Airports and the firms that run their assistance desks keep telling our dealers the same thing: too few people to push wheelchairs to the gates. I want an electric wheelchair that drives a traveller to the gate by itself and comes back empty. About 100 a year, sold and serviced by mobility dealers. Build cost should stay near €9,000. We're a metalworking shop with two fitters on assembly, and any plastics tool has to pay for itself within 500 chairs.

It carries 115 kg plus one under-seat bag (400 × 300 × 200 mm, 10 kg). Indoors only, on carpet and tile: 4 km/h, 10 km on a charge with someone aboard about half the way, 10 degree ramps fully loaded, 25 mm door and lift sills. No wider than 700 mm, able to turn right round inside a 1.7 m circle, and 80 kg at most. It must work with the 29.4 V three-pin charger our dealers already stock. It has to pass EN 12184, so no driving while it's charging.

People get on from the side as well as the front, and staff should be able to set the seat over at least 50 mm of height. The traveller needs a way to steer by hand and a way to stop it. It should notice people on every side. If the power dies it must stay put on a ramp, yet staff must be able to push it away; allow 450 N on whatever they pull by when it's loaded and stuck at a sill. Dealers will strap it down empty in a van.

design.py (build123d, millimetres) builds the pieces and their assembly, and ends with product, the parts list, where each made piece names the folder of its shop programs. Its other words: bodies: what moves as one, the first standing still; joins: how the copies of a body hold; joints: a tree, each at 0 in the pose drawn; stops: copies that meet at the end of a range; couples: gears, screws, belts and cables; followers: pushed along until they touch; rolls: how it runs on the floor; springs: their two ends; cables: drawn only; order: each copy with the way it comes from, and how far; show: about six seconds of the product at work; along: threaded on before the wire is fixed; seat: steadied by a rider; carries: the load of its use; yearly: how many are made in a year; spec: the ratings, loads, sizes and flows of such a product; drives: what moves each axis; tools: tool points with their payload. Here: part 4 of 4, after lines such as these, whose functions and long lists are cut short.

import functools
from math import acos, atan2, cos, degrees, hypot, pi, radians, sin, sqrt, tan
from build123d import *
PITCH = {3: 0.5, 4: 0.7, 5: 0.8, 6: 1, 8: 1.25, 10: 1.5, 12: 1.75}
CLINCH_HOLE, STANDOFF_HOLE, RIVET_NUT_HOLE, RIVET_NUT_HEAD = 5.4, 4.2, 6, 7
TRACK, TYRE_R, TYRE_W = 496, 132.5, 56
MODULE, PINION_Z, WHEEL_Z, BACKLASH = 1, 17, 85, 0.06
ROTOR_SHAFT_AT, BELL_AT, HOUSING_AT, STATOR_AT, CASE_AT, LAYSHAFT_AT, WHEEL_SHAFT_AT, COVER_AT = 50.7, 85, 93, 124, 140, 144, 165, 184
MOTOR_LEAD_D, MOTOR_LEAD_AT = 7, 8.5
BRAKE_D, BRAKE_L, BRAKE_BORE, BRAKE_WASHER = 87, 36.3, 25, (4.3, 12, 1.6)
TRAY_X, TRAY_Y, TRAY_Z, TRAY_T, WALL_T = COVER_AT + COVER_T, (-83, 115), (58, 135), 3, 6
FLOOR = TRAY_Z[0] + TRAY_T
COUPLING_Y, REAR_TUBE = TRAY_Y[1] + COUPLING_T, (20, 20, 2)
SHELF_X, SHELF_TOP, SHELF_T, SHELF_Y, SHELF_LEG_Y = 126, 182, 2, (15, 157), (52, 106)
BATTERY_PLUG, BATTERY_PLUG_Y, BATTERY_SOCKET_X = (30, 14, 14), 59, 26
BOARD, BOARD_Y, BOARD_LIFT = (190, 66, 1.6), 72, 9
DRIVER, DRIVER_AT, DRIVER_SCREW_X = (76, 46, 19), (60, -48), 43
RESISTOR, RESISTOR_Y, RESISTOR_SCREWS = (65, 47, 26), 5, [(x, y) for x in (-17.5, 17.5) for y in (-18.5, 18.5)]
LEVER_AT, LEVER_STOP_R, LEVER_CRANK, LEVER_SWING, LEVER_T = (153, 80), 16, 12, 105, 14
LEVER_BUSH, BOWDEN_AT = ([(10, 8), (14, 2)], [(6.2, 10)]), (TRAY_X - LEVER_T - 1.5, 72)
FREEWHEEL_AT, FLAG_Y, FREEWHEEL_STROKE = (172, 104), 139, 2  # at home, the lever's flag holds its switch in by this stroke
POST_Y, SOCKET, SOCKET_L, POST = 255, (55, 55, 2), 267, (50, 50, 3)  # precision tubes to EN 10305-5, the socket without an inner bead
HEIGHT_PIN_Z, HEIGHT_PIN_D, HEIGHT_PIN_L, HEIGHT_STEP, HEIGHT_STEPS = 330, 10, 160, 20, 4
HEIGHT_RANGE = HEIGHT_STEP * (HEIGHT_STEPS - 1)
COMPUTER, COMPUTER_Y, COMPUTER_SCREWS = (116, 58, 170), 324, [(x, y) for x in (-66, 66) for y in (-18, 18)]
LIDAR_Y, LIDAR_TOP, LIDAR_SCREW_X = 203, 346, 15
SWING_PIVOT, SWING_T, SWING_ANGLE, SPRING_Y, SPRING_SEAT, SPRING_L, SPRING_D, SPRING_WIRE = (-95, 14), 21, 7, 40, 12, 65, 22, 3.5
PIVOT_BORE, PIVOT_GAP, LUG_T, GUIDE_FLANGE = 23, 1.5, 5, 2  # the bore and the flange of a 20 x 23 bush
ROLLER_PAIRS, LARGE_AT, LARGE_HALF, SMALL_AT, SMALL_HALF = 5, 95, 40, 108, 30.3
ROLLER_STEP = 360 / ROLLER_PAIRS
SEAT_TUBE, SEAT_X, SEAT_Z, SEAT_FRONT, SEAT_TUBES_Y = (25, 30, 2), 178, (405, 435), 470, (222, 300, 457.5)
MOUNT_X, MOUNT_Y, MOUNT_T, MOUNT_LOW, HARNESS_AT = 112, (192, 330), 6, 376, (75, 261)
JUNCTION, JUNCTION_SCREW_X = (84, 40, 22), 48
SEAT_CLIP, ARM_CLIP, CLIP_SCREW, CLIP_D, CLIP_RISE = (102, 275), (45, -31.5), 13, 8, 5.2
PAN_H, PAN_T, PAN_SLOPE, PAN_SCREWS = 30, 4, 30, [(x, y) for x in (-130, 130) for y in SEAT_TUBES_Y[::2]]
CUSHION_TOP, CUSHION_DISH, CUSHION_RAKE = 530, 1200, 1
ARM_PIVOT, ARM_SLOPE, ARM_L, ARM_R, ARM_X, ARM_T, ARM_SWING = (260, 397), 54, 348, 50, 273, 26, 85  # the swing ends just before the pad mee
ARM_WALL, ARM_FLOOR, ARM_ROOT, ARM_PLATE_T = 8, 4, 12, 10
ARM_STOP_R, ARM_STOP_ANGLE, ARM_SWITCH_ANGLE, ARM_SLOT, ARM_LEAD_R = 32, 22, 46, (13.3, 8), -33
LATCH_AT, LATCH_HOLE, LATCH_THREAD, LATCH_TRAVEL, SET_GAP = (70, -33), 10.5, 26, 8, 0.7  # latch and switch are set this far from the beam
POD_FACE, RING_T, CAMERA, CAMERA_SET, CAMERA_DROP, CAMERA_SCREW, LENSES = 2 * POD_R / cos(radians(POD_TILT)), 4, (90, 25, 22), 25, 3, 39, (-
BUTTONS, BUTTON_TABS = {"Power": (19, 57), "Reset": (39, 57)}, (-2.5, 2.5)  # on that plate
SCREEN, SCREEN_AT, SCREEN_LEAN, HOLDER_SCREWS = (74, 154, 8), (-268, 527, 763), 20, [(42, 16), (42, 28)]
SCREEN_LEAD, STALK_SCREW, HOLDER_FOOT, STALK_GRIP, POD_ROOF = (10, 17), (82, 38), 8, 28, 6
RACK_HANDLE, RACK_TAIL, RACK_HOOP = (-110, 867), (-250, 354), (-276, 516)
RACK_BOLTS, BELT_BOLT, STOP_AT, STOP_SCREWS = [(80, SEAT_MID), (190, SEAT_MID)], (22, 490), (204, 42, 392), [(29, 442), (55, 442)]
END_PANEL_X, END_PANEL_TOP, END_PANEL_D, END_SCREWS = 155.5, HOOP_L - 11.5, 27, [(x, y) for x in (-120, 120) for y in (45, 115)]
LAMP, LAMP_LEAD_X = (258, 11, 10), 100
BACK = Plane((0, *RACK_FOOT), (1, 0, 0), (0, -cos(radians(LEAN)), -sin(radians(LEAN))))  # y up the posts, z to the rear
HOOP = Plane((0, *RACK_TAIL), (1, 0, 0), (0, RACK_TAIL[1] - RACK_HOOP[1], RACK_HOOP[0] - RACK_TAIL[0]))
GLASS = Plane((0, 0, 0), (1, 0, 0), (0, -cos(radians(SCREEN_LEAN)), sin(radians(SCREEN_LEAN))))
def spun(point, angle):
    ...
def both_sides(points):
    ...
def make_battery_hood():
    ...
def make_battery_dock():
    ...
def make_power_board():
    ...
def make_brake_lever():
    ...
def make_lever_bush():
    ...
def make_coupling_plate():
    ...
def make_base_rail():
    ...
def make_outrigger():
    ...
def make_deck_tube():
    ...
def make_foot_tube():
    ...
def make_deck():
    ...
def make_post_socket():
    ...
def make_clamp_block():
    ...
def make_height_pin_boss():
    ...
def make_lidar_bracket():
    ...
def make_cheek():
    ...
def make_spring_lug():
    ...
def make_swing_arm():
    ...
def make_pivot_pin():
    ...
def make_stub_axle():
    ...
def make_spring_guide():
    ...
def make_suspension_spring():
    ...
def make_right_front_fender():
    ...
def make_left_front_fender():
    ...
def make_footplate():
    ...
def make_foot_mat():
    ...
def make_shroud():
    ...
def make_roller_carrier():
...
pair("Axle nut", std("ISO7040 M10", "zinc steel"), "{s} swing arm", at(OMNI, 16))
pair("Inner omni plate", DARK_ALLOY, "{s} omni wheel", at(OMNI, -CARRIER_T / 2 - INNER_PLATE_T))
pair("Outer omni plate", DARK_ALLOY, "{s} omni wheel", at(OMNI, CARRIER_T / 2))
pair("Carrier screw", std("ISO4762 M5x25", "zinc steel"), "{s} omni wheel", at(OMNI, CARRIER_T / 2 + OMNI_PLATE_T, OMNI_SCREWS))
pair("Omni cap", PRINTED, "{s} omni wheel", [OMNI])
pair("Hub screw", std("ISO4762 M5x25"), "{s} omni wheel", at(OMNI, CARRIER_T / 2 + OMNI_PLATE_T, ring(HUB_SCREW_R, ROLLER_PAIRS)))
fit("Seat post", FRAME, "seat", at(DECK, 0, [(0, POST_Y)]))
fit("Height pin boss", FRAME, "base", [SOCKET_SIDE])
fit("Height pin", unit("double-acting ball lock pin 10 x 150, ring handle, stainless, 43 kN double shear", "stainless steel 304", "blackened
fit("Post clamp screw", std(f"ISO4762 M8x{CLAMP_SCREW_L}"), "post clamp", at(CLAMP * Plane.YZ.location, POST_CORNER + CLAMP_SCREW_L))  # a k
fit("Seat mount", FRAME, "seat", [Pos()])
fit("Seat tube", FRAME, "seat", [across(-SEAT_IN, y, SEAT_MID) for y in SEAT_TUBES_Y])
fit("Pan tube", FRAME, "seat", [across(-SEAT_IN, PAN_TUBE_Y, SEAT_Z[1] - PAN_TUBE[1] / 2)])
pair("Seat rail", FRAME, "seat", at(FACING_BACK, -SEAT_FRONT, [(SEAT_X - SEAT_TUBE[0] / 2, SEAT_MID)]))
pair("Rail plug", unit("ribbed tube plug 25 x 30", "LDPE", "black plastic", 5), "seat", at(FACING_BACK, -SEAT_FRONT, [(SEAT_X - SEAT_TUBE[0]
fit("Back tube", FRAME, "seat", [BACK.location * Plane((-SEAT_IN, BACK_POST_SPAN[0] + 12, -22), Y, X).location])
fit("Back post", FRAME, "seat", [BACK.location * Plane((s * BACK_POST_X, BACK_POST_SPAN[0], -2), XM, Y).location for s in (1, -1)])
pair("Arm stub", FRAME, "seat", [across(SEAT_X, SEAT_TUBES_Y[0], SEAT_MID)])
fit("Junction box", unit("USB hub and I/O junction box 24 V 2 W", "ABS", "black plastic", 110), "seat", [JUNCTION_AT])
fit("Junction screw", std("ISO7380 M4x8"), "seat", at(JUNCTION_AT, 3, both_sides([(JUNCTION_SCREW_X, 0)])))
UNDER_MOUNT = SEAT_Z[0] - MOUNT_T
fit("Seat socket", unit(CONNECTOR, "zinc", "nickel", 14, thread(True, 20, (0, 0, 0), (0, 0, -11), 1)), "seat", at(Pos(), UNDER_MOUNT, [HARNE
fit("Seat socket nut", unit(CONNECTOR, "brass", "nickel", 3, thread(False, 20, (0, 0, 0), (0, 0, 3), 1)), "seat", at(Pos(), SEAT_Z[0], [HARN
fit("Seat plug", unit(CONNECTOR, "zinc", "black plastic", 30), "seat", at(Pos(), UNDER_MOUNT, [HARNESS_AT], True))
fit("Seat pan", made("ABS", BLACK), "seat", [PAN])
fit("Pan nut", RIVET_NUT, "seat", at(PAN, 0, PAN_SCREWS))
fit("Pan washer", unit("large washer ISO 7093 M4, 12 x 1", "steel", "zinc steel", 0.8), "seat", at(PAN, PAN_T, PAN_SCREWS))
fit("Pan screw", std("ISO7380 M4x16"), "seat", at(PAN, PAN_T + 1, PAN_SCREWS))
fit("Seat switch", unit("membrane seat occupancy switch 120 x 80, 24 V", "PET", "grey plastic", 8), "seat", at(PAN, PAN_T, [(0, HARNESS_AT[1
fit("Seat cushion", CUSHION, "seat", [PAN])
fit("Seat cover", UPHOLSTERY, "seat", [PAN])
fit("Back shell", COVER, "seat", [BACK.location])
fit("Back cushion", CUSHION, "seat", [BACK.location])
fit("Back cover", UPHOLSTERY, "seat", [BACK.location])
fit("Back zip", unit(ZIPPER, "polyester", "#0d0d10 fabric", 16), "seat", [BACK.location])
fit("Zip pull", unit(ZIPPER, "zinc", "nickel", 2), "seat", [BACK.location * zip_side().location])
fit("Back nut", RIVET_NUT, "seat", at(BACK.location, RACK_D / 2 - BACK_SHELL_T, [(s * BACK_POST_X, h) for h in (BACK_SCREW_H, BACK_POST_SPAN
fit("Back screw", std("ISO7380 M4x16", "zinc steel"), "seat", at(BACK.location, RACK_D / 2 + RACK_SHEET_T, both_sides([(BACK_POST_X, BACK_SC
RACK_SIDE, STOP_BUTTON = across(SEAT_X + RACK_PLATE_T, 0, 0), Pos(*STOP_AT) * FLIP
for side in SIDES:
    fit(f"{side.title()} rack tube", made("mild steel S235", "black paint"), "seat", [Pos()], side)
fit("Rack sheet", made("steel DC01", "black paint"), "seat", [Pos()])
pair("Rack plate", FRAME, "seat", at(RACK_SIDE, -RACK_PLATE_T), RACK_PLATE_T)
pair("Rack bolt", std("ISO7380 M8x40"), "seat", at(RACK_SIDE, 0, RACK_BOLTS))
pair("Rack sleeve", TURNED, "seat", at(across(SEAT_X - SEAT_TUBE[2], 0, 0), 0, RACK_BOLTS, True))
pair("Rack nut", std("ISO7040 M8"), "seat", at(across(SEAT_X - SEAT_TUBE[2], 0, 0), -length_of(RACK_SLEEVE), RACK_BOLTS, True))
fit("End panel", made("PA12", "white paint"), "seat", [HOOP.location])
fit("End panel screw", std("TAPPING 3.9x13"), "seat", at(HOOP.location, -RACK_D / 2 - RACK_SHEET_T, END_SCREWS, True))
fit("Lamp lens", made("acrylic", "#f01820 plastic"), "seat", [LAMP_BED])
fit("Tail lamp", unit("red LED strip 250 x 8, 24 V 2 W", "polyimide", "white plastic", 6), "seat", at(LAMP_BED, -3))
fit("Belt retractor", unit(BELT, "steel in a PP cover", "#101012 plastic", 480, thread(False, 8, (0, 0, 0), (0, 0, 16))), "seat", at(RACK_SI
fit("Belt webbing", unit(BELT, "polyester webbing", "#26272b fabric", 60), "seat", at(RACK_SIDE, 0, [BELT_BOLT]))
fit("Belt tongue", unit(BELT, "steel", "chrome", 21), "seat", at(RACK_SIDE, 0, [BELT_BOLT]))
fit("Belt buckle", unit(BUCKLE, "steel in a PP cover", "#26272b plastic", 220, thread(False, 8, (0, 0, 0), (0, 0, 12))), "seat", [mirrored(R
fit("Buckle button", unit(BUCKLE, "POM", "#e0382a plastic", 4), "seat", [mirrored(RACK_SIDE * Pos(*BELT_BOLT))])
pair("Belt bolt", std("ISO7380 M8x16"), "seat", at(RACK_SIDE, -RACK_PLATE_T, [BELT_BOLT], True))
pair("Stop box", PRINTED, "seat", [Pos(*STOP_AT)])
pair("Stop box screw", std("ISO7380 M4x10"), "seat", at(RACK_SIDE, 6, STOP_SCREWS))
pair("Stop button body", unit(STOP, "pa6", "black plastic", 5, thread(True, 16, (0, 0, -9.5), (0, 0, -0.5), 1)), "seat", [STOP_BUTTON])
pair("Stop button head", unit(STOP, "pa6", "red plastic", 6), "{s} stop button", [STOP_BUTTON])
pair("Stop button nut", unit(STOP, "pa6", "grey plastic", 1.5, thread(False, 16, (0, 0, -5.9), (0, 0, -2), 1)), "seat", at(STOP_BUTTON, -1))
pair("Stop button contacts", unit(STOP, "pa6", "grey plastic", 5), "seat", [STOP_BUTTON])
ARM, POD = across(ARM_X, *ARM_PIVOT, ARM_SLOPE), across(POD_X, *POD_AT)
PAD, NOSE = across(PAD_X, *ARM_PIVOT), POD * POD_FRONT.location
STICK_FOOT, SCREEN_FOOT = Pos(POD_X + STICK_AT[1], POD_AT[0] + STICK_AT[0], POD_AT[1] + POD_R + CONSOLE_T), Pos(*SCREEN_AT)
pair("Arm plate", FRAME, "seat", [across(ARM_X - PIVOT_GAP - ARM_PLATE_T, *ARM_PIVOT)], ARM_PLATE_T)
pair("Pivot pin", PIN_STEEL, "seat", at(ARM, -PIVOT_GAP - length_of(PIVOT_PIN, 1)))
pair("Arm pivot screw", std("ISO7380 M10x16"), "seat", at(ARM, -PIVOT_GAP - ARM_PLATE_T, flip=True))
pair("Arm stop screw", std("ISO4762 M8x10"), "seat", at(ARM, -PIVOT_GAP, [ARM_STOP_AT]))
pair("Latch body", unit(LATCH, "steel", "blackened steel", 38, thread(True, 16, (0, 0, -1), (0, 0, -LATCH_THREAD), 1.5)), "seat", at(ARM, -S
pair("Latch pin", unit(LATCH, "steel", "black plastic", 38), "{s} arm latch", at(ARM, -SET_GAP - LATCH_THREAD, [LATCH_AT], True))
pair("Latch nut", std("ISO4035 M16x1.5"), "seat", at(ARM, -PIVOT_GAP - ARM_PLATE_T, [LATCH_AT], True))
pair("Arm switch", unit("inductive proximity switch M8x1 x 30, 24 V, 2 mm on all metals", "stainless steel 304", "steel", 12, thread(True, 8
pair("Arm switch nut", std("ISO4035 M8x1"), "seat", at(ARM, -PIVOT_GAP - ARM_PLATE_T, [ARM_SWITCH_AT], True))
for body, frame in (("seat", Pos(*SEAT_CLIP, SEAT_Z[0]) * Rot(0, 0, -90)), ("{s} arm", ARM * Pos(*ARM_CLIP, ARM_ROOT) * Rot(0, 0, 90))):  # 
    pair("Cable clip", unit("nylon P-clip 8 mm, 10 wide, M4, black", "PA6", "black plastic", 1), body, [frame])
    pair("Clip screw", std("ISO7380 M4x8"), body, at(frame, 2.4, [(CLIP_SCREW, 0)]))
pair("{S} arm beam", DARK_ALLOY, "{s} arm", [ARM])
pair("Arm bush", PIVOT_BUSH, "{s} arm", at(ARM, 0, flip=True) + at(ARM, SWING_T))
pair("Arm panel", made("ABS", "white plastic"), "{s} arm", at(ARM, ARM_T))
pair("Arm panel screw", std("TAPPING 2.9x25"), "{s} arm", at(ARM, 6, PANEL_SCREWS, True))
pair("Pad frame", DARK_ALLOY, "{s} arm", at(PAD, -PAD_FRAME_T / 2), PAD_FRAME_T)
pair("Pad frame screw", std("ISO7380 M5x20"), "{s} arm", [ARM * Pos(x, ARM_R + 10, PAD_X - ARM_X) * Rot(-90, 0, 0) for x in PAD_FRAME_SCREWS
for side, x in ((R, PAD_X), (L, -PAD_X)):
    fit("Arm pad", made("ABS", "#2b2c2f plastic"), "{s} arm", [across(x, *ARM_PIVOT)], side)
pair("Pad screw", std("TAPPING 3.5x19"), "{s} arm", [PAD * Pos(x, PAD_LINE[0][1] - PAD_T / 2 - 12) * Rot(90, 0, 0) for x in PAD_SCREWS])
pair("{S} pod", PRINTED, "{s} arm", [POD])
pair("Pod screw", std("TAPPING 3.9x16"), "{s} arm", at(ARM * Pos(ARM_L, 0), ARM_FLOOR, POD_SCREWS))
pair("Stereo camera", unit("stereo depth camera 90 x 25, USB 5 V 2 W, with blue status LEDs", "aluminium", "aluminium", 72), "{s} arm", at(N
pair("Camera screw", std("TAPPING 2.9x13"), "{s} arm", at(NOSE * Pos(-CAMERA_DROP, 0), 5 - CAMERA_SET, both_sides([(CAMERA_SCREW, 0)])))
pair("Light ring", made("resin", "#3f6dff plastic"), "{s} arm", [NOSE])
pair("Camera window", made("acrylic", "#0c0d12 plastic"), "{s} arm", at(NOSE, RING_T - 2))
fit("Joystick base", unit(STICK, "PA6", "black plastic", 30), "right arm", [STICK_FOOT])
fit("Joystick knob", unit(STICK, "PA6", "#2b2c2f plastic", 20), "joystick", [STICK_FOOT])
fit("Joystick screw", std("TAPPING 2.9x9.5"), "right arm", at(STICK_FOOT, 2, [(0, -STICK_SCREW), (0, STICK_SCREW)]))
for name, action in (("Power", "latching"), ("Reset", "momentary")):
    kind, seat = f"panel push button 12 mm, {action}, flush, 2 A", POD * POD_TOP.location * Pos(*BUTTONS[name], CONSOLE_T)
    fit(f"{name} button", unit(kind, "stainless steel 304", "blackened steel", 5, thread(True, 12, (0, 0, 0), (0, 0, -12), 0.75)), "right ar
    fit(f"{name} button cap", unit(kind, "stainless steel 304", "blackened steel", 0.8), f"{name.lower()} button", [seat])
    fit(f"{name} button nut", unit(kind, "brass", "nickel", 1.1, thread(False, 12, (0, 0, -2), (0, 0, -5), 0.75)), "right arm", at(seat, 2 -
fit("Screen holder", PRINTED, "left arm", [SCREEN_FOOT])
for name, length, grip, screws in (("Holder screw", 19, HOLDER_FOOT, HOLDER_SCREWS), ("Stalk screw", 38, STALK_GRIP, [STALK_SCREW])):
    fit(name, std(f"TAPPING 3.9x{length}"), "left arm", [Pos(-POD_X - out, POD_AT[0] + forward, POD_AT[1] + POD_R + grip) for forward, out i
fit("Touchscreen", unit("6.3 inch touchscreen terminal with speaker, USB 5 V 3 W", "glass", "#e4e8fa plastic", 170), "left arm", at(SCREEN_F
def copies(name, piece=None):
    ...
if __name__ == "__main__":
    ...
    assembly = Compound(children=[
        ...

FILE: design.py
        *copies("Battery dock", make_battery_dock()),  # Battery dock
        *copies("Clinch nut", make_clinch_nut()),  # Clinch nut
        *copies("Battery socket", make_battery_socket()),  # Battery socket
        *copies("Dock screw"),  # Dock screw
        *copies("Battery", make_battery()),  # Battery
        *copies("Battery hood", make_battery_hood()),  # Battery hood
        *copies("Hood screw", make_thumb_screw()),  # Hood screw
        *copies("Power board", make_power_board()),  # Power board
        *copies("Board standoff", make_ring(3, STANDOFF_HOLE, TRAY_T + BOARD_LIFT)),  # Board standoff
        *copies("Board screw"),  # Board screw
        *copies("Motor driver", make_flanged_unit(DRIVER, both_sides([(DRIVER_SCREW_X, 0)]), 3)),  # Motor driver
        *copies("Driver screw"),  # Driver screw
        *copies("Braking resistor", make_braking_resistor()),  # Braking resistor
        *copies("Resistor screw"),  # Resistor screw
        *copies("Brake lever", make_brake_lever()),  # Brake lever
        *copies("Lever bush", make_lever_bush()),  # Lever bush
        *copies("Lever screw"),  # Lever screw
        *copies("Lever stop screw"),  # Lever stop screw
        *copies("Freewheel switch", make_freewheel_switch()),  # Freewheel switch
        *copies("Freewheel plunger", make_round_part(FREEWHEEL_PLUNGER)),  # Freewheel plunger
        *copies("Freewheel switch nut", make_thin_nut(12, 14, 3)),  # Freewheel switch nut
        *copies("Coupling plate", make_coupling_plate()),  # Coupling plate
        *copies("Coupling screw"),  # Coupling screw
        *copies("Base rail", make_base_rail()),  # Base rail
        *copies("Outrigger", make_outrigger()),  # Outrigger
        *copies("Deck tube", make_deck_tube()),  # Deck tube
        *copies("Foot tube", make_foot_tube()),  # Foot tube
        *copies("Cheek", make_cheek()),  # Cheek
        *copies("Spring lug", make_spring_lug()),  # Spring lug
        *copies("Deck", make_deck()),  # Deck
        *copies("Post socket", make_post_socket()),  # Post socket
        *copies("Clamp block", make_clamp_block()),  # Clamp block
        *copies("Lidar bracket", make_lidar_bracket()),  # Lidar bracket
        *copies("Lidar", make_lidar()),  # Lidar
        *copies("Lidar screw"),  # Lidar screw
        *copies("Computer", make_flanged_unit(COMPUTER, COMPUTER_SCREWS, fins=13)),  # Computer
        *copies("Computer screw"),  # Computer screw
        *copies("Shroud", make_shroud()),  # Shroud
        *copies("Shroud screw"),  # Shroud screw
        *copies("Charge socket", make_charge_socket()),  # Charge socket
        *copies("Charge socket nut", make_thin_nut(16, 19, 3)),  # Charge socket nut
        *copies("Footplate", make_footplate()),  # Footplate
        *copies("Foot mat", make_foot_mat()),  # Foot mat
        *copies("Footplate screw"),  # Footplate screw
        *copies("Right front fender", make_right_front_fender()),  # Right front fender
        *copies("Left front fender", make_left_front_fender()),  # Left front fender
        *copies("Front fender screw"),  # Front fender screw
        *copies("Swing arm", make_swing_arm()),  # Swing arm
        *copies("Swing bush", make_bush(20, PIVOT_BORE, 30, 11.5)),  # Swing bush
        *copies("Pivot pin", make_pivot_pin()),  # Pivot pin
        *copies("Swing pivot screw"),  # Swing pivot screw
        *copies("Stub axle", make_stub_axle()),  # Stub axle
        *copies("Suspension spring", make_suspension_spring()),  # Suspension spring
        *copies("Spring guide", make_spring_guide()),  # Spring guide
        *copies("Droop buffer", make_buffer()),  # Droop buffer
        *copies("Buffer screw"),  # Buffer screw
        *copies("Roller carrier", make_roller_carrier()),  # Roller carrier
        *copies("Small roller core", make_small_roller_core()),  # Small roller core
        *copies("Small roller tread", make_small_roller_tread()),  # Small roller tread
        *copies("Small roller bush", make_bush(6.05, 8, 12, 8)),  # Small roller bush
        *copies("Small roller axle", make_ring(0, 6, 75)),  # Small roller axle
        *copies("Large roller core", make_large_roller_core()),  # Large roller core
        *copies("Large roller tread", make_large_roller_tread()),  # Large roller tread
        *copies("Large roller bush", make_bush(6.05, 8, 12, 8)),  # Large roller bush

        *copies("Large roller axle", make_ring(0, 6, 50)),  # Large roller axle
        *copies("Omni hub", make_omni_hub()),  # Omni hub
        *copies("Hub bearing inner ring", make_bearing_ring("6201", False)),  # Hub bearing inner ring
        *copies("Hub bearing outer ring", make_bearing_ring("6201", True)),  # Hub bearing outer ring
        *copies("Inner spacer", make_inner_spacer()),  # Inner spacer
        *copies("Outer spacer", make_outer_spacer()),  # Outer spacer
        *copies("Hub circlip", make_circlip()),  # Hub circlip
        *copies("Axle nut", make_locknut(10)),  # Axle nut
        *copies("Inner omni plate", make_inner_omni_plate()),  # Inner omni plate
        *copies("Outer omni plate", make_outer_omni_plate()),  # Outer omni plate
        *copies("Carrier screw"),  # Carrier screw
        *copies("Omni cap", make_omni_cap()),  # Omni cap
        *copies("Hub screw"),  # Hub screw
        *copies("Height pin boss", make_height_pin_boss()),  # Height pin boss
        *copies("Seat post", make_seat_post()),  # Seat post
        *copies("Height pin", make_height_pin()),  # Height pin
        *copies("Post clamp screw"),  # Post clamp screw
        *copies("Seat mount", make_seat_mount()),  # Seat mount
        *copies("Seat tube", make_seat_tube()),  # Seat tube
        *copies("Pan tube", make_pan_tube()),  # Pan tube
        *copies("Seat rail", make_seat_rail()),  # Seat rail
        *copies("Rail plug", make_tube_plug()),  # Rail plug
        *copies("Back tube", make_back_tube()),  # Back tube
        *copies("Back post", make_back_post()),  # Back post
        *copies("Arm stub", make_arm_stub()),  # Arm stub
        *copies("Junction box", make_flanged_unit(JUNCTION, both_sides([(JUNCTION_SCREW_X, 0)]))),  # Junction box
        *copies("Junction screw"),  # Junction screw
        *copies("Seat socket", make_round_part(SEAT_SOCKET)),  # Seat socket
        *copies("Seat socket nut", make_thin_nut(20, 23, 3)),  # Seat socket nut
        *copies("Seat plug", make_round_part(SEAT_PLUG)),  # Seat plug
        *copies("Power button", make_panel_button()),  # Power button
        *copies("Power button cap", make_round_part(BUTTON_CAP)),  # Power button cap
        *copies("Power button nut", make_thin_nut(12, 14, 3, -5)),  # Power button nut
        *copies("Reset button", make_panel_button()),  # Reset button
        *copies("Reset button cap", make_round_part(BUTTON_CAP)),  # Reset button cap
        *copies("Reset button nut", make_thin_nut(12, 14, 3, -5)),  # Reset button nut
        *copies("Seat pan", make_seat_pan()),  # Seat pan
        *copies("Pan nut", make_rivet_nut()),  # Pan nut
        *copies("Pan washer", make_ring(4.3, 12, 1)),  # Pan washer
        *copies("Pan screw"),  # Pan screw
        *copies("Seat switch", make_slab(120, 80, 0.6, 10)),  # Seat switch
        *copies("Seat cushion", make_seat_cushion()),  # Seat cushion
        *copies("Seat cover", make_seat_cover()),  # Seat cover
        *copies("Back shell", make_back_shell()),  # Back shell
        *copies("Back cushion", make_back_cushion()),  # Back cushion
        *copies("Back cover", make_back_cover()),  # Back cover
        *copies("Back zip", make_back_zip()),  # Back zip
        *copies("Zip pull", make_zip_pull()),  # Zip pull
        *copies("Back nut", make_rivet_nut()),  # Back nut
        *copies("Back screw"),  # Back screw
        *copies("Right rack tube", make_right_rack_tube()),  # Right rack tube
        *copies("Left rack tube", make_left_rack_tube()),  # Left rack tube
        *copies("Rack sheet", make_rack_sheet()),  # Rack sheet
        *copies("Rack plate", make_rack_plate()),  # Rack plate
        *copies("Rack bolt"),  # Rack bolt
        *copies("Rack sleeve", make_rack_sleeve()),  # Rack sleeve
        *copies("Rack nut", make_locknut(8)),  # Rack nut
        *copies("End panel", make_end_panel()),  # End panel
        *copies("End panel screw"),  # End panel screw
        *copies("Lamp lens", make_lamp_lens()),  # Lamp lens
        *copies("Tail lamp", make_slab(250, 8, 2, 0)),  # Tail lamp
        *copies("Belt retractor", make_belt_retractor()),  # Belt retractor
        *copies("Belt webbing", make_belt_webbing()),  # Belt webbing
        *copies("Belt tongue", make_belt_tongue()),  # Belt tongue
        *copies("Belt buckle", make_belt_buckle()),  # Belt buckle
        *copies("Buckle button", make_buckle_button()),  # Buckle button
        *copies("Belt bolt"),  # Belt bolt
        *copies("Stop box", make_stop_box()),  # Stop box
        *copies("Stop box screw"),  # Stop box screw
        *copies("Stop button body", make_stop_body()),  # Stop button body
        *copies("Stop button head", make_round_part(STOP_HEAD)),  # Stop button head
        *copies("Stop button nut", make_stop_nut()),  # Stop button nut
        *copies("Stop button contacts", make_stop_contacts()),  # Stop button contacts
        *copies("Arm plate", make_arm_plate()),  # Arm plate
        *copies("Arm pivot screw"),  # Arm pivot screw
        *copies("Arm stop screw"),  # Arm stop screw
        *copies("Latch body", make_latch_body()),  # Latch body
        *copies("Latch pin", make_round_part(LATCH_PIN)),  # Latch pin
        *copies("Latch nut", make_thin_nut(16, 24, 8)),  # Latch nut
        *copies("Arm switch", make_round_part(ARM_SWITCH)),  # Arm switch
        *copies("Arm switch nut", make_thin_nut(8, 13, 4)),  # Arm switch nut
        *copies("Cable clip", make_cable_clip()),  # Cable clip
        *copies("Clip screw"),  # Clip screw
        *copies("Right arm beam", make_right_arm_beam()),  # Right arm beam
        *copies("Left arm beam", make_left_arm_beam()),  # Left arm beam
        *copies("Arm bush", make_bush(20, PIVOT_BORE, 30, 11.5)),  # Arm bush
        *copies("Arm panel", make_arm_panel()),  # Arm panel
        *copies("Arm panel screw"),  # Arm panel screw
        *copies("Pad frame", make_pad_frame()),  # Pad frame
        *copies("Pad frame screw"),  # Pad frame screw
        *copies("Arm pad", make_arm_pad()),  # Arm pad
        *copies("Pad screw"),  # Pad screw
        *copies("Right pod", make_right_pod()),  # Right pod
        *copies("Left pod", make_left_pod()),  # Left pod
        *copies("Pod screw"),  # Pod screw
        *copies("Stereo camera", make_camera()),  # Stereo camera
        *copies("Camera screw"),  # Camera screw
        *copies("Light ring", make_light_ring()),  # Light ring
        *copies("Camera window", make_camera_window()),  # Camera window
        *copies("Joystick base", make_stick_base()),  # Joystick base
        *copies("Joystick knob", make_round_part(STICK_KNOB)),  # Joystick knob
        *copies("Joystick screw"),  # Joystick screw
        *copies("Screen holder", make_screen_holder()),  # Screen holder
        *copies("Holder screw"),  # Holder screw
        *copies("Stalk screw"),  # Stalk screw
        *copies("Touchscreen", make_slab(*SCREEN, 7)),  # Touchscreen
    ])


# ---------------------------------------------------------------- joins
def of(name, side=None):
    return COPIES[name.format(S=(side or "").title()), side]


def one(name, side=None, k=0):
    return of(name, side)[k]


def joined(a, b, how, sides=SIDES):
    """Each copy of a with its copy of b, side by side."""
    hosts = lambda side: COPIES.get((b.format(S=(side or "").title()), side)) or of(b)
    return [[copy, hosts(side)[k % len(hosts(side))], how] for side in sides for k, copy in enumerate(of(a, side))]


# Every screw in a metal thread goes in with medium thread locker, but for the hood's thumb screws and the post's clamp screw
WELDED = [("Drive wall", "Rear tray"), ("Drive wall", "Rear tube"), ("Coupling bar", "Rear tray"), ("Coupling bar", "Drive wall"), ("Anti-tip block", "Rear tray"), ("Anti-tip block", "Rear tube"), ("Spring lug", "Cheek"),
          ("Base rail", "Coupling plate"), ("Outrigger", "Base rail"), ("Cheek", "Outrigger"), ("Base rail", "Deck"),
          ("Arm stub", "Seat rail"), ("Arm plate", "Arm stub"), ("Seat rail", "Back tube"), ("{S} rack tube", "Rack sheet"), ("Rack plate", "{S} rack tube")]
PRESSED = [("Case dowel", "Gear case"), ("Coupling dowel", "Coupling bar"), ("Motor front bearing inner ring", "Rotor shaft"), ("Motor rear bearing inner ring", "Rotor shaft"),
           ("First gear", "Layshaft"), ("Layshaft bearing inner ring", "Layshaft"), ("Output gear", "Wheel shaft"), ("Wheel bearing inner ring", "Wheel shaft"),
           ("Shaft seal", "Gear cover"), ("Swing bush", "Swing arm"), ("Stub axle", "Swing arm"), ("Small roller bush", "Small roller core"),
           ("Large roller bush", "Large roller core"), ("Small roller axle", "Roller carrier"), ("Hub bearing outer ring", "Omni hub"), ("Arm bush", "{S} arm beam"), ("Rail plug", "Seat rail")]
GLUED = [("Motor stator", "Motor housing"), ("Motor rotor", "Rotor shaft"), ("Encoder magnet", "Rotor shaft"), ("Tyre", "Rim"), ("Light ring", "{S} pod"), ("Camera window", "Light ring")]
JOINS = [join for pairs, how in ((WELDED, "weld"), (PRESSED, "press"), (GLUED, "glue")) for a, b in pairs for join in joined(a, b, how)]  # all welds are MIG
JOINS += [join for size in ("Small", "Large") for join in joined(f"{size} roller tread", f"{size} roller core", "overmould")]
JOINS += [[tube, one(host, side), "weld"] for name, host in (("Deck tube", "Base rail"), ("Foot tube", "Cheek"), ("Seat tube", "Seat rail"), ("Pan tube", "Seat rail")) for tube in of(name) for side in SIDES]
JOINS += [[one("Spring guide", side, k), one(host, side, k), "press"] for side in SIDES for k, host in enumerate(("Swing arm", "Spring lug"))]
JOINS += [[one("Lashing eye", side, k), host, "weld"] for side in SIDES for k, host in enumerate(("Rear tube-1", "Foot tube-2"))]
JOINS += [["Seat mount-1", tube, "weld"] for tube in of("Seat tube")[:2]] + [["Deck-1", tube, "weld"] for tube in of("Deck tube")]
JOINS += [[nut, of("Seat tube")[2 * (k % 2)], "crimp"] for k, nut in enumerate(of("Pan nut"))]
JOINS += [join for a, b, how in (("Post socket", "Deck", "weld"), ("Lidar bracket", "Post socket", "weld"), ("Height pin boss", "Post socket", "weld"), ("Seat post", "Seat mount", "weld"), ("Back post", "Back tube", "weld"),
                                 ("Clamp block", "Post socket", "weld"), ("Left rack tube", "Right rack tube", "weld"), ("Foot mat", "Footplate", "glue"), ("Seat switch", "Seat pan", "glue"), ("Seat cushion", "Seat pan", "glue"),
                                 ("Back cover", "Back shell", "glue"), ("Tail lamp", "End panel", "glue"), ("Lamp lens", "End panel", "glue"), ("Touchscreen", "Screen holder", "glue"),
                                 ("Battery", "Battery dock", "snap"), ("Rear tube", "Rear tray", "weld"), ("Clinch nut", "Battery shelf", "press"), ("Board standoff", "Rear tray", "press"),
                                 ("Back nut", "Back post", "crimp"), ("Seat cover", "Seat cushion", "glue"), ("Back cover", "Back cushion", "glue"), ("Back zip", "Back cover", "sew")) for join in joined(a, b, how, [None])]
JOINS += joined("Wheel cap", "Rim", "snap") + joined("Omni cap", "Outer omni plate", "snap")


# ---------------------------------------------------------------- joints
def joint(name, on, frame, side, kind="hinge", axis=None, **more):
    body = f"{side} {name}" if side else name
    return {"name": body, "type": kind, "on": on.format(s=side), "moves": body, "at": handed(frame.position, side), "axis": axis or handed(Plane(frame).z_dir, side), **more}


JOINTS = [joint("height pin", "base", PLACES["Height pin"][0], None, "slide", range=[0, HEIGHT_PIN_L], comes_out=True),
          joint("seat", "base", PLACES["Seat post"][0], None, "slide", range=[0, SOCKET_L], after={"height pin": HEIGHT_PIN_L, "post clamp": 360},
                holds_by=["Height pin-1", "Seat post-1"], comes_out=True),  # four heights in the first 60 mm; with its plug drawn the seat lifts right off
          joint("post clamp", "base", PLACES["Post clamp screw"][0], None, "screw", pitch=PITCH[8], range=[0, 16 * 360], comes_out=True),  # it holds the seat while the pin is out
          *[joint(f"{name.lower()} button", "right arm", PLACES[f"{name} button"][0] * FLIP, None, "slide", range=[0, 1.5]) for name in BUTTONS]]

for side in SIDES:
    JOINTS += [joint("wheel", "base", WHEEL, side, axis=XM), joint("layshaft", "base", LAY_AXIS * Pos(0, 0, COVER_AT), side, axis=XM), joint("rotor", "base", AXLE * Pos(0, 0, STATOR_AT), side, axis=XM),
               joint("anti-tip roller", "base", PLACES["Anti-tip roller"][0], side),
               joint("brake lever", "base", LEVER, side, axis=XM, range=[0, LEVER_SWING]),  # the wire's pull keeps it on either stop
               joint("freewheel switch", "base", FREEWHEEL_SEAT, side, "slide", range=[-1, FREEWHEEL_STROKE]),
               joint("swing arm", "base", SWING * Pos(*SWING_PIVOT), side, axis=X, range=[0, SWING_ANGLE]), joint("omni wheel", "{s} swing arm", OMNI, side, axis=XM),
               *[joint(f"{size} roller {k + 1}", "{s} omni wheel", frame, side) for size in ROLLERS for k, frame in enumerate(ROLLERS[size])],
               joint("arm latch", "seat", PLACES["Latch pin"][0], side, "slide", range=[0, LATCH_TRAVEL]),  # drawn back, it also turns into its rest
               joint("arm", "seat", ARM, side, axis=X, range=[0, ARM_SWING], after={f"{side} arm latch": LATCH_TRAVEL}, holds_by=[one("Latch pin", side), one("{S} arm beam", side)]),
               joint("stop button", "seat", STOP_BUTTON * FLIP, side, "slide", range=[0, 4])]  # it latches, and a twist lets it go
JOINTS.append(joint("joystick", "right arm", STICK_FOOT * Pos(0, 0, -3), None, "ball", range=[-10, 10]))  # two crossed, sprung stages


# ---------------------------------------------------------------- order of assembly
def put(what, way=None, travel=60, side=None, **more):
    """A step; what is a piece's name, a group or a list of copies, and way is given for the right side."""
    names = what if isinstance(what, list) else [what] if what[0] == "@" else of(what, side)
    if isinstance(way, list):
        return {"put": names, "path": [handed(move, side) for move in way], **more}
    return {"put": names, **({"from": handed(way, side), "travel": travel} if way else {}), **more}


def axis_of(copy):
    name, _, number = copy.rpartition("-")
    return tuple(handed(Plane(PLACES[name][int(number) - 1]).z_dir, None))


def driven_in(name, side=None):
    """Screws and nuts go in along their own axes."""
    size = PIECES[name]["bought"].rpartition("x")[2]
    ways = dict.fromkeys(axis_of(copy) for copy in of(name, side))
    return [put([copy for copy in of(name, side) if axis_of(copy) == way], way, 8 + (float(size) if size[0].isdigit() else 14)) for way in ways]


def group(name, *steps):
    return {"group": name, "steps": list(steps)}


def rings(name, side, k=0):
    return [one(f"{name} {which} ring", side, k) for which in ("inner", "outer")]


def drive_steps(s):
    """Each bearing is pressed on its shaft by its inner ring, and then slides into its seat; the two gear shafts enter the cover in mesh."""
    step = functools.partial(put, side=s)
    return [group(f"{s} layshaft", step("Layshaft"), step("First key", Y), step("First gear", XM), step(rings("Layshaft bearing", s), XM), step(rings("Layshaft bearing", s, 1), X)),
            group(f"{s} gears", step("Wheel shaft"), step(rings("Wheel bearing", s), XM), step(rings("Wheel bearing", s, 1), X, 80), step("Bearing retainer", XM),
                  step("Gear shim", XM), step("Output key", Y), step("Output gear", XM), step(f"@{s} layshaft", Y)),
            group(f"{s} cover", step("Gear cover"), step(f"@{s} gears", XM, 110), *driven_in("Retainer screw", s), step("Shaft seal", X), step("Seal sleeve", X)),
            group(f"{s} rotor", step("Rotor shaft"), step("Motor rotor", XM, 80), step(rings("Motor front bearing", s), X), step(rings("Motor rear bearing", s), XM)),
            group(f"{s} motor", step("Motor housing"), step("Motor stator", XM), step(f"@{s} rotor", XM, 90), step("End bell", XM), *driven_in("Bell screw", s),
                  step("Brake key", Y), step("Brake disc", XM), step("Brake body", XM), step("Brake washer", XM), *driven_in("Brake screw", s), step("Encoder magnet", XM)),
            group(f"{s} drive", step("Gear case"), step(f"@{s} motor", XM), *driven_in("Motor screw", s), step("Case dowel", X), step("Case gasket", X), step(f"@{s} cover", X), *driven_in("Case screw", s)),
            step(f"@{s} drive", [(-40, 0, 0), (0, 0, 16), (-38, 0, 0), (0, 0, 300)]), *driven_in("Drive screw", s)]


def encoder_steps(s):
    return [put("Encoder", [(-14, 0, 0), (0, 0, 300)], side=s), put("Encoder screw", [(-24, 0, 0), (0, 0, 300)], side=s)]


def rear_wheel_steps(s):
    step = functools.partial(put, side=s)
    return [step("{S} rear fender", Z, 200), *driven_in("Fender tab screw", s), step("Wheel key", [(0, 12, 0), (70, 0, 0)]), step("Wheel hub", X), step("Wheel washer", X), *driven_in("Wheel nut", s),
            group(f"{s} wheel", step("Rim"), step("Tyre", X)), step(f"@{s} wheel", X, 80), *driven_in("Rim screw", s), step("Wheel cap", X)]


def omni_steps(s):
    step, steps, chain = functools.partial(put, side=s), [], []
    for k in range(ROLLER_PAIRS):
        for size in ("Small", "Large"):  # the treads are cured on their cores, not pushed on
            bushes = of(f"{size} roller bush", s)[k::ROLLER_PAIRS]
            steps.append(group(f"{s} {size.lower()} roller {k + 1}", put([one(f"{size} roller core", s, k)]), put([one(f"{size} roller tread", s, k)], axis_of(bushes[0]), 90), *[put([bush], axis_of(bush)) for bush in bushes],
                               *[put([axle], axis_of(axle), 80) for axle in [one("Large roller axle", s, k)] if size == "Large"]))
        axle = one("Small roller axle", s, k)
        steps.append(group(f"{s} carrier {k + 1}", put([one("Roller carrier", s, k)]), step(f"@{s} small roller {k + 1}", tuple(Plane(SPOKES[k]).x_dir)), put([axle], axis_of(axle), 90)))
        chain += [put(f"@{s} carrier {k + 1}", axis_of(one("Large roller axle", s, k - 1)) if k else None), put(f"@{s} large roller {k + 1}", axis_of(one("Large roller axle", s, k)))]
    return steps + [group(f"{s} omni hub", step("Omni hub"), step(rings("Hub bearing", s), XM), step("Inner spacer", XM), step("Outer spacer", XM), step(rings("Hub bearing", s, 1), XM), step("Hub circlip", XM)),
                    group(f"{s} omni wheel", *ring_closing(s, chain), step("Inner omni plate", XM), step(f"@{s} omni hub", X), step("Outer omni plate", X), *driven_in("Carrier screw", s), *driven_in("Hub screw", s))]


def ring_closing(s, chain):
    """The last rollers go in from the side while a five-jaw fixture holds the ring open: every carrier stands further out, along the large rollers' axes."""
    spread, steps = 48, chain[:-2]
    shift = {"small": [Plane(p).x_dir * spread for p in ROLLERS["small"]], "large": [Plane(p).x_dir * spread * cos(radians(ROLLER_STEP / 2)) for p in ROLLERS["large"]]}
    last, aside = ROLLER_PAIRS - 1, {}
    steps.append(put(chain[-2]["put"], [tuple(Plane(ROLLERS["large"][last - 1]).z_dir * 28), (80, 0, 0)], side=s))
    for size, count in (("small", ROLLER_PAIRS), ("large", last)):
        for name in [f"{size.title()} roller {part}" for part in ("core", "tread", "bush", "axle")] + ["Roller carrier"] * (size == "small"):
            aside |= {copy: handed(shift[size][k % ROLLER_PAIRS] - shift["large"][last], s) for k, copy in enumerate(of(name, s)) if k % ROLLER_PAIRS < count}
    return steps + [put(chain[-1]["put"], X, 80, s, aside=aside)]


def front_steps(s):
    step = functools.partial(put, side=s)
    return [group(f"{s} swing arm", step("Swing arm"), *[put([bush], axis_of(bush)) for bush in of("Swing bush", s)], step("Stub axle", XM, 110), step([one("Spring guide", s)], Z)),
            step("Droop buffer", X), *driven_in("Buffer screw", s), step([one("Spring guide", s, 1)], [(0, 0, -8), (50, 0, 0)]),
            step(f"@{s} swing arm", X), step("Suspension spring", X),  # the spring is squeezed in with both guides in its ends
            step([one("Pivot pin", s)], X), *driven_in("Swing pivot screw", s), step("{S} front fender", Z, 160), *driven_in("Front fender screw", s),
            *omni_steps(s), step(f"@{s} omni wheel", X, 80), *driven_in("Axle nut", s), step("Omni cap", X)]


def arm_steps(s):
    step, nose = functools.partial(put, side=s), tuple(Plane(NOSE).z_dir)
    control = [put(["Joystick base-1"], Z), *driven_in("Joystick screw"), put("Joystick knob", Z)] if s == R else [put("Screen holder", Z), *driven_in("Holder screw"), *driven_in("Stalk screw"), put("Touchscreen", tuple(GLASS.z_dir))]
    buttons = [move for name in BUTTONS if s == R for move in (put([f"{name} button-1", f"{name} button cap-1"], Z), put(f"{name} button nut", [(0, 0, -30), (0, -45, 0), (70, 0, 0)]))]
    return [group(f"{s} pod", step("{S} pod"), *buttons),
            group(f"{s} arm", step("{S} arm beam"), *[put([bush], axis_of(bush)) for bush in of("Arm bush", s)], step(f"@{s} pod", XM), *driven_in("Pod screw", s), step("Stereo camera", nose), *driven_in("Camera screw", s),
                  step("Light ring", nose), step("Camera window", nose), *control, step("Pad frame", tuple(Plane(ARM).y_dir)), *driven_in("Pad frame screw", s), step("Arm pad", Z), *driven_in("Pad screw", s),
                  step([one("Cable clip", s, 1)], X), step([one("Clip screw", s, 1)], X)),
            step([one("Cable clip", s)], Z), step([one("Clip screw", s)], Z), *driven_in("Arm stop screw", s), step("Arm switch", X), step("Arm switch nut", XM, 30),
            step(f"@{s} arm", X), step([one("Pivot pin", s, 1)], X), *driven_in("Arm pivot screw", s),
            group(f"{s} latch", step(of("Latch body", s) + of("Latch pin", s)), step("Latch nut", X)), step(f"@{s} latch", XM, 20), step("Arm panel", X), *driven_in("Arm panel screw", s)]


def stop_steps(s):
    step = functools.partial(put, side=s)
    return [group(f"{s} stop", step("Stop box"), step(of("Stop button body", s) + of("Stop button head", s), ZM), step("Stop button nut", [(0, 0, 10), (-50, 0, 0)]), step("Stop button contacts", XM)),
            step(f"@{s} stop", X), *driven_in("Stop box screw", s)]


def lever_steps(s):
    step = functools.partial(put, side=s)
    return [step(of("Freewheel switch", s) + of("Freewheel plunger", s), YM), step("Freewheel switch nut", Y),
            *driven_in("Lever stop screw", s), step("Brake lever", [(-6, 0, 0), (0, 60, 0)]), step("Lever bush", XM, 25), *driven_in("Lever screw", s)]


def each_side(steps):
    return [step for side in SIDES for step in steps(side)]


ORDER = [put("Rear tray"), put("Rear tube", YM), put("Coupling bar", Y), *each_side(lambda s: [put("Drive wall", X, side=s)]), put("Anti-tip block", YM), put([one("Lashing eye", s) for s in SIDES], YM),
         put("Board standoff", ZM, 20), put("Coupling dowel", Y), *each_side(lever_steps),
         group("front frame", put("Coupling plate"), put("Base rail", Y), put("Deck tube", Z), put("Outrigger", Z), *each_side(lambda s: [put("Cheek", X, side=s), put("Spring lug", X, side=s)]), put("Foot tube", ZM), put([one("Lashing eye", s, 1) for s in SIDES], ZM),
               put("Deck", Z), put("Post socket", Z), put("Lidar bracket", YM), put("Height pin boss", XM), put("Clamp block", tuple(Plane(CLAMP).x_dir))),
         put("@front frame", Y), *driven_in("Coupling screw"), put("Motor driver", Z, 200), *driven_in("Driver screw"), put("Braking resistor", Z, 200), *driven_in("Resistor screw"),
         put("Power board", Z, 200), *driven_in("Board screw"), *each_side(drive_steps), *each_side(encoder_steps),
         group("shelf", put("Battery shelf"), *driven_in("Clinch nut")), put("@shelf", Z, 200), *driven_in("Shelf screw"),
         put("Battery dock", Z), put("Battery socket", Z), *driven_in("Dock screw"),
         group("anti-tip bar", put("Anti-tip bar"), *each_side(lambda s: [put("Anti-tip roller", X, side=s), put("Anti-tip arm", X, side=s)])), put("@anti-tip bar", YM), *driven_in("Anti-tip screw"),
         *each_side(rear_wheel_steps), put("Rear apron", Z, 100), *driven_in("Apron screw"), *each_side(front_steps),
         put("Footplate", Z, 180), *driven_in("Footplate screw"), put("Foot mat", Z, 180),
         put("Computer", Z, 250), *driven_in("Computer screw"), put("Lidar", YM), *driven_in("Lidar screw"),
         group("shroud", put("Shroud"), put("Charge socket", axis_of("Charge socket-1")), put("Charge socket nut", axis_of("Charge socket nut-1"))), put("@shroud", Z, 280), *driven_in("Shroud screw"),
         group("rack", put("Rack sheet"), *each_side(lambda s: [put("{S} rack tube", X, 200, s), put("Rack plate", X, side=s)]),
               put("End panel", tuple(HOOP.z_dir)), *driven_in("End panel screw"), put("Tail lamp", tuple(HOOP.z_dir)), put("Lamp lens", tuple(HOOP.z_dir))),

         group("seat", put("Seat mount"), put("Seat post", ZM), put(of("Seat tube")[:2], Z), *each_side(lambda s: [put(name, X, side=s) for name in ("Seat rail", "Arm stub", "Arm plate")]),
               put(of("Seat tube")[2:] + of("Pan tube") + of("Back tube"), Z), put("Back post", YM), put("Rail plug", Y), put("Pan nut", Z), put("Back nut", tuple(BACK.z_dir)),
               put("Back shell", tuple(BACK.y_dir), 220), put("@rack", YM, 160), *each_side(lambda s: [put("Rack sleeve", XM, side=s)]), *driven_in("Rack bolt"), *driven_in("Rack nut"),
               *driven_in("Back screw"), *each_side(stop_steps), put(["Belt retractor-1", "Belt webbing-1", "Belt tongue-1"], X), put(["Belt buckle-1", "Buckle button-1"], XM), *driven_in("Belt bolt"),
               put("Seat socket", ZM), put("Seat socket nut", Z), put("Seat plug", ZM),
               *each_side(arm_steps), put("Junction box", Z), *driven_in("Junction screw"), put("Seat pan", Z, 100), put("Pan washer", Z), *driven_in("Pan screw"), put("Seat switch", Z),
               group("seat cushion", put("Seat cushion"), put("Seat cover", Z, 130)), put("@seat cushion", [(0, 0, 30), (0, 500, 0)]),
               group("back cushion", put("Back cushion"), put("Back cover", tuple(-BACK.z_dir), 130), put(["Back zip-1", "Zip pull-1"], tuple(-BACK.z_dir), 130)), put("@back cushion", Y, 150)),
         put("@seat", Z, 280), put("Height pin", XM, 170), *driven_in("Post clamp screw"),
         put("Battery", [(0, 0, 42), (0, -480, 0)]), put("Battery hood", [(0, 0, 48), (0, -480, 0)]), *driven_in("Hood screw")]


# ---------------------------------------------------------------- wiring
PLUGS = {"battery": (0, 17), "charge": (-16, 27), "computer": (-46, 27), "seat": (-70, 27), "resistor": (-6, -9)}  # on the power board
PLUGS |= {f"{side} {name}": (hand * x, y) for side, hand in ((R, 1), (L, -1)) for name, x, y in (("drive", 22, -9), ("command", 28, -27), ("brake", 78, -17), ("lever", 89, 6))}


def cable(d, *legs, side=None):
    """A cable along legs of (body, corner, corner, ...), its corners rounded."""
    corners = [(leg[0].format(s=side), Vector(p)) for leg in legs for p in leg[1:]]
    through = []
    for k, ((body, a), (next_body, b)) in enumerate(zip(corners, corners[1:])):
        way, bend = (b - a).normalized(), min(4 * d, (b - a).length * (0.48 if 0 < k < len(corners) - 2 else 0.9))
        through += [[body, handed(a + way * bend * (k > 0), side), handed(way, side)], [next_body, handed(b - way * bend * (k < len(corners) - 2), side), handed(way, side)]]
    return {"d": d, "finish": "black rubber", "through": through}


def plug(name, up=0):
    return tuple((ON_BOARD * Pos(*PLUGS[name], BOARD[2] + up)).position)


def within(frame, *points):
    return [tuple((frame * Pos(*p)).position) for p in points]


def arm_cable(d, place, start, end, side):
    """One cable of the bundle that runs through both clips and up the arm; place is its offset in the bundle."""
    shift, z = Pos(place[1], *spun(place[::-1], ARM_SLOPE)), SEAT_Z[0] + CLIP_RISE
    loop = [(90, SEAT_CLIP[1], z), (128, SEAT_CLIP[1], z), (140, 262, 370), (200, 246, 360)]
    up_arm = within(ARM, (ARM_LEAD_R, 0, -30), (ARM_LEAD_R - 1, 2, 21), (-14, ARM_CLIP[1], ARM_ROOT + CLIP_RISE), (300, ARM_CLIP[1], ARM_ROOT + CLIP_RISE), (ARM_L, 0, 19), (ARM_L, 0, -22))
    return cable(d, ("seat", *start, *within(shift, *loop)), ("{s} arm", *within(shift, *up_arm), *end), side=side)


def side_cables(s):
    lead_x, top, encoder_x = HOUSING_AT + MOTOR_LEAD_AT, FLOOR + DRIVER[2], BELL_AT - BRAKE_L - 12
    switch, latch = within(ARM, (*ARM_SWITCH_AT, -30 - SET_GAP), (*ARM_SWITCH_AT, -48)), within(ARM, (*LATCH_AT, -SET_GAP - LATCH_THREAD - 4))[0]
    to_screen = within(SCREEN_FOOT, (SCREEN_LEAD[0] + 8, SCREEN_LEAD[1] - 6, -58), (*SCREEN_LEAD, -38), (*SCREEN_LEAD, 22))
    control = within(STICK_FOOT, (0, 0, -36), (0, 0, -20)) if s == R else [handed(p, L) for p in to_screen]
    sheath = [(BOWDEN_AT[0], TRAY_Y[1], BOWDEN_AT[1]), (BOWDEN_AT[0], 32, BOWDEN_AT[1]), (72, 32, BOWDEN_AT[1]), (72, 24, 96.2)]
    routes = [(6, ("base", plug("right drive"), plug("right drive", 42), (24, -36, 112), (24, -36, top))),
              (4, ("base", plug("right command"), plug("right command", 28), (34, -44, 99), (34, -44, top))),
              (6, ("base", (lead_x, -32.5, TYRE_R), (lead_x, -66, TYRE_R), (88, -62, top))),
              (3, ("base", (encoder_x, -14, TYRE_R), (encoder_x, -56, TYRE_R), (encoder_x, -56, top))),
              (3, ("base", plug("right brake"), plug("right brake", 77), (66, 40.4, 148.6))),
              (3, ("base", plug("right lever"), plug("right lever", 32), *within(FREEWHEEL_SEAT, (-83, 0, -3), (-11, 0, -3)))),
              (1.5, ("{s} brake lever", *within(LEVER, (LEVER_CRANK, 0, LEVER_T + 1.5))), ("base", (BOWDEN_AT[0], COUPLING_Y, BOWDEN_AT[1]), sheath[0])),
              (5, ("base", *sheath)),
              (3, ("seat", *switch, (225, 254, 394), (135, 250, 394), (122, 244, 414), (42, 244, 414))),
              (3, ("seat", (*latch[:2], latch[2] - 9.5), (*latch[:2], 396), (140, 284, 396), (122, 282, 422), (42, 277, 422)))]
    laid = [cable(*route, side=s) for route in routes]
    wire, its_sheath = laid[6:8]
    wire["through"] += its_sheath["through"][1:]  # the Bowden wire runs on inside its sheath to the brake
    return [*laid, arm_cable(5, (-1.5, 0), [(42, 276, 411)], within(NOSE, (0, -11, -60), (0, -11, -CAMERA_SET)), s), arm_cable(3, (2.5, 0), [(42, 273, 414)], control, s)]


def stop_tab(side, y):
    """From under the seat rail up to a tab of a stop button."""
    return [handed((x, STOP_AT[1] + y, z), side) for x, z in ((188, 399), (188, 424), (STOP_AT[0] - 4.4, 424))]


def seat_socket(x, y, up=0):
    return HARNESS_AT[0] + x, HARNESS_AT[1] + y, UNDER_MOUNT - SEAT_SOCKET[0][1] + up


def seat_plug(x, down=0):
    return HARNESS_AT[0] + x, HARNESS_AT[1], UNDER_MOUNT - SEAT_PLUG[-1][1] - down

# Supply and stop circuit
#   25.2 V pack, 10.5 Ah, fused at 40 A inside -> power board, fuse 30 A -> relays K1 and K2 in series -> drive rail: two servo drives, 10.3 A each on 10 degrees at 4 km/h, limited to 13 A (16 A in the phases, 46 at peak)
#   K1 closes first and fills the drives through 22 ohms (1.3 A); the controller reads the rail before and after, and so finds either contact if it has welded
#   Above 32 V a chopper puts the braking resistor across the drive rail (310 W, against 250 W down 10 degrees), and the controller slows the chair while it does
#   25.2 V logic rail, fuse 5 A, switched by the power button on the right pod: computer 1 A, lidar 0.2 A, junction box with cameras, screen, joystick, switches and tail lamp 0.5 A; 5 V, 0.05 A for the controller
#   Each motor (three phases, Hall sensors) and encoder ends on its servo drive, each brake coil on a transistor of the board (0.83 A to open, then held at half)
#   Each drive's command cable carries speed, way, enable, fault, both encoder channels and the logic rail, so that the wheels are counted with the relays open; a fault sets the brakes
#   The stop cable runs from the board to the seat plug, and from the seat socket to both stop buttons and, by two leads each, to the pod's buttons; it passes neither computer nor junction box
#   One contact of each stop button lies in the feed of all three relay coils and both brakes; the others, both freewheel switches and the controller's watchdog lie in the return of K1 and K3
#   K3 holds that feed by its own contact: after a stop, or with a red lever off its home, the drives stay dead until all are closed again and the reset button is pressed
#   The computer drives only with both arm switches and both latch sensors made; these and the seat switch end on the junction box. The lidar watches 150 degrees behind, the cameras look ahead
#   At 4 km/h on carpet, half the way empty, the chair takes about 103 W: 10 km on a charge. The charge socket feeds the pack through a diode and the 5 A fuse (29.4 V, 2.4 A); its third pin bars driving
#   The 1.5 mm wire and the 5 mm sheath behind it are the Bowden cable from each red lever to its brake's release
CABLES = [*each_side(side_cables),
          cable(8, ("base", (0, BATTERY_PLUG_Y, SHELF_TOP - 14), (0, BATTERY_PLUG_Y, SHELF_TOP - 36), plug("battery", 28), plug("battery"))),
          *[cable(2.5, ("base", *within(Pos(0, 2 * s), plug("resistor"), plug("resistor", 22)), (s * 40, RESISTOR_Y + 14, 92), (s * 40, RESISTOR_Y, FLOOR + RESISTOR[2] / 2 + 2))) for s in (-1, 1)],
          cable(5, ("base", plug("charge"), plug("charge", 88), (-70, 185, 160), *within(CHARGE_SEAT, (0, 0, -40), (0, 0, -12)))),
          cable(6, ("base", plug("computer"), plug("computer", 78), (-45, COMPUTER_Y - COMPUTER[1] / 2, 150))),
          cable(4, ("base", (22, LIDAR_Y, 325), (46, LIDAR_Y, 325), (46, LIDAR_Y + 20, 230), (46, COMPUTER_Y - COMPUTER[1] / 2, 230))),
          cable(6, ("base", (COMPUTER[0] / 2, 312, 285), (92, 312, 285), (92, 312, 200), (78, 280, 200), (78, 280, 280)), ("seat", seat_plug(3, 28), seat_plug(3))),
          cable(5.5, ("base", plug("seat"), plug("seat", 98), (0, 185, 170), (72, 200, 170), (72, 280, 170), (72, 280, 280)), ("seat", seat_plug(-3, 28), seat_plug(-3))),
          cable(4, ("seat", seat_socket(-5, 0), seat_socket(-5, 0, 13), (42, HARNESS_AT[1], 423))),
          cable(3, ("seat", seat_socket(0, -6), seat_socket(0, -6, 17), (118, 239, 429), (130, 240, 399), (130, STOP_AT[1] + 6.7, 399), *stop_tab(R, 6.7))),
          cable(3, ("seat", *stop_tab(R, -6.7)[::-1], *stop_tab(L, -6.7))),
          *[arm_cable(1.5, (a, s * b), [seat_socket(2 - 2 * s, 3 + tab), seat_socket(2 - 2 * s, 3 + tab, 12), (78, SEAT_CLIP[1] + s, 420)], within(PLACES[f"{name} button"][0], (tab, 0, -42), (tab, 0, -22)), R)
            for name, s in zip(BUTTONS, (-1, 1)) for tab, (a, b) in zip(BUTTON_TABS, ((0.6, 2.9), (2.1, 2.3)))],
          cable(3.5, ("seat", (0, HARNESS_AT[1], SEAT_Z[0] + JUNCTION[2]), (0, HARNESS_AT[1], SEAT_Z[1] + PAN_T))),
          cable(3, ("seat", (42, 249, 422), (124, 247, 424), (124, 247, 388), (LAMP_LEAD_X, 0, 388), *within(HOOP.location, (LAMP_LEAD_X, -3, -30), (LAMP_LEAD_X, -3, -7), (LAMP_LEAD_X, END_PANEL_TOP - 6.5, -7), (LAMP_LEAD_X, END_PANEL_TOP - 6.5, 3))))]

product = {
    "name": "Self-driving airport power chair",
    "yearly": 100,
    "pieces": PIECES,
    "bodies": BODIES,
    "joins": JOINS,
    "joints": JOINTS,
    "stops": [{"joint": f"{s} {name}", "at": end, "between": [one(a, s, k), one(b, s)]} for s in SIDES for name, ends, a, k, b in (
        ("arm", (0, ARM_SWING), "Arm stop screw", 0, "{S} arm beam"), ("brake lever", (0, LEVER_SWING), "Lever stop screw", 0, "Brake lever"),
        ("swing arm", (0,), "Droop buffer", 0, "Swing arm"), ("swing arm", (SWING_ANGLE,), "Spring guide", 1, "Spring guide")) for end in ends]
    + [{"joint": "seat", "at": 0, "between": ["Seat post-1", "Deck-1"]}],
    "couples": [{"follows": f"{s} {follows}", "drive": f"{s} {drive}", "ratio": -WHEEL_Z / PINION_Z, "between": [one(pinion, s), one(gear, s)]}
                for s in SIDES for follows, drive, pinion, gear in (("layshaft", "wheel", "Layshaft", "Output gear"), ("rotor", "layshaft", "Rotor shaft", "First gear"))],
    "followers": [{"joint": f"{s} freewheel switch", "between": [one("Freewheel plunger", s), one("Brake lever", s)], "toward": 1} for s in SIDES],
    "drives": [{"joint": f"{s} wheel", "by": [one("Motor stator", s), one("Motor rotor", s)], "rated": 28, "peak": 78, "speed": 540, "brake": True} for s in SIDES],
    "tools": [{"on": "Seat pan-1", "at": [0, POST_Y, CUSHION_TOP], "payload_kg": 115}, {"on": "Rack sheet-1", "at": [0, -135, 382], "payload_kg": 10}],
    "rolls": {"along": Y, "wheels": [[f"{s} wheel", one("Tyre", s)] for s in SIDES] + [[f"{s} omni wheel", *of("Large roller tread", s), *of("Small roller tread", s)] for s in SIDES]},
    "springs": [{"copy": one("Suspension spring", s), "from": [f"{s} swing arm", handed(SPRING.position, s)], "to": ["base", handed(SPRING.position + Vector(0, 0, SPRING_L), s)]} for s in SIDES],
    "cables": CABLES,
    "order": ORDER,
    "carries": [{"on": ["Seat cushion-1"], "newtons": 1000}, {"on": ["Foot mat-1"], "newtons": 150}, {"on": ["Rack sheet-1"], "newtons": 100}],
    "show": [{"move": {"left arm latch": LATCH_TRAVEL, "right arm latch": LATCH_TRAVEL, "height pin": HEIGHT_PIN_L, "post clamp": 360}, "seconds": 0.3}, {"move": {"left arm": 80, "right arm": 80, "seat": HEIGHT_RANGE}, "seconds": 1.2},
             {"move": {"left arm": 0, "right arm": 0, "seat": 0}, "seconds": 1.2}, {"move": {"left arm latch": 0, "right arm latch": 0, "height pin": 0, "post clamp": 0}, "seconds": 0.3},
             {"move": {"roll": 1000, "joystick.tilt": 8}, "seconds": 2}, {"move": {"roll": 0, "joystick.tilt": 0}, "seconds": 1.6}],
    "spec": {"size": [615, 1050, 910], "grams": 62000, "volts": 25.2, "run_hours": 2.5,
             "loads": [{"on": "Right rack tube-1", "newtons": 450, "way": YM, "at": [10, *RACK_HANDLE]}]},  # a helper draws the laden chair over a sill
}
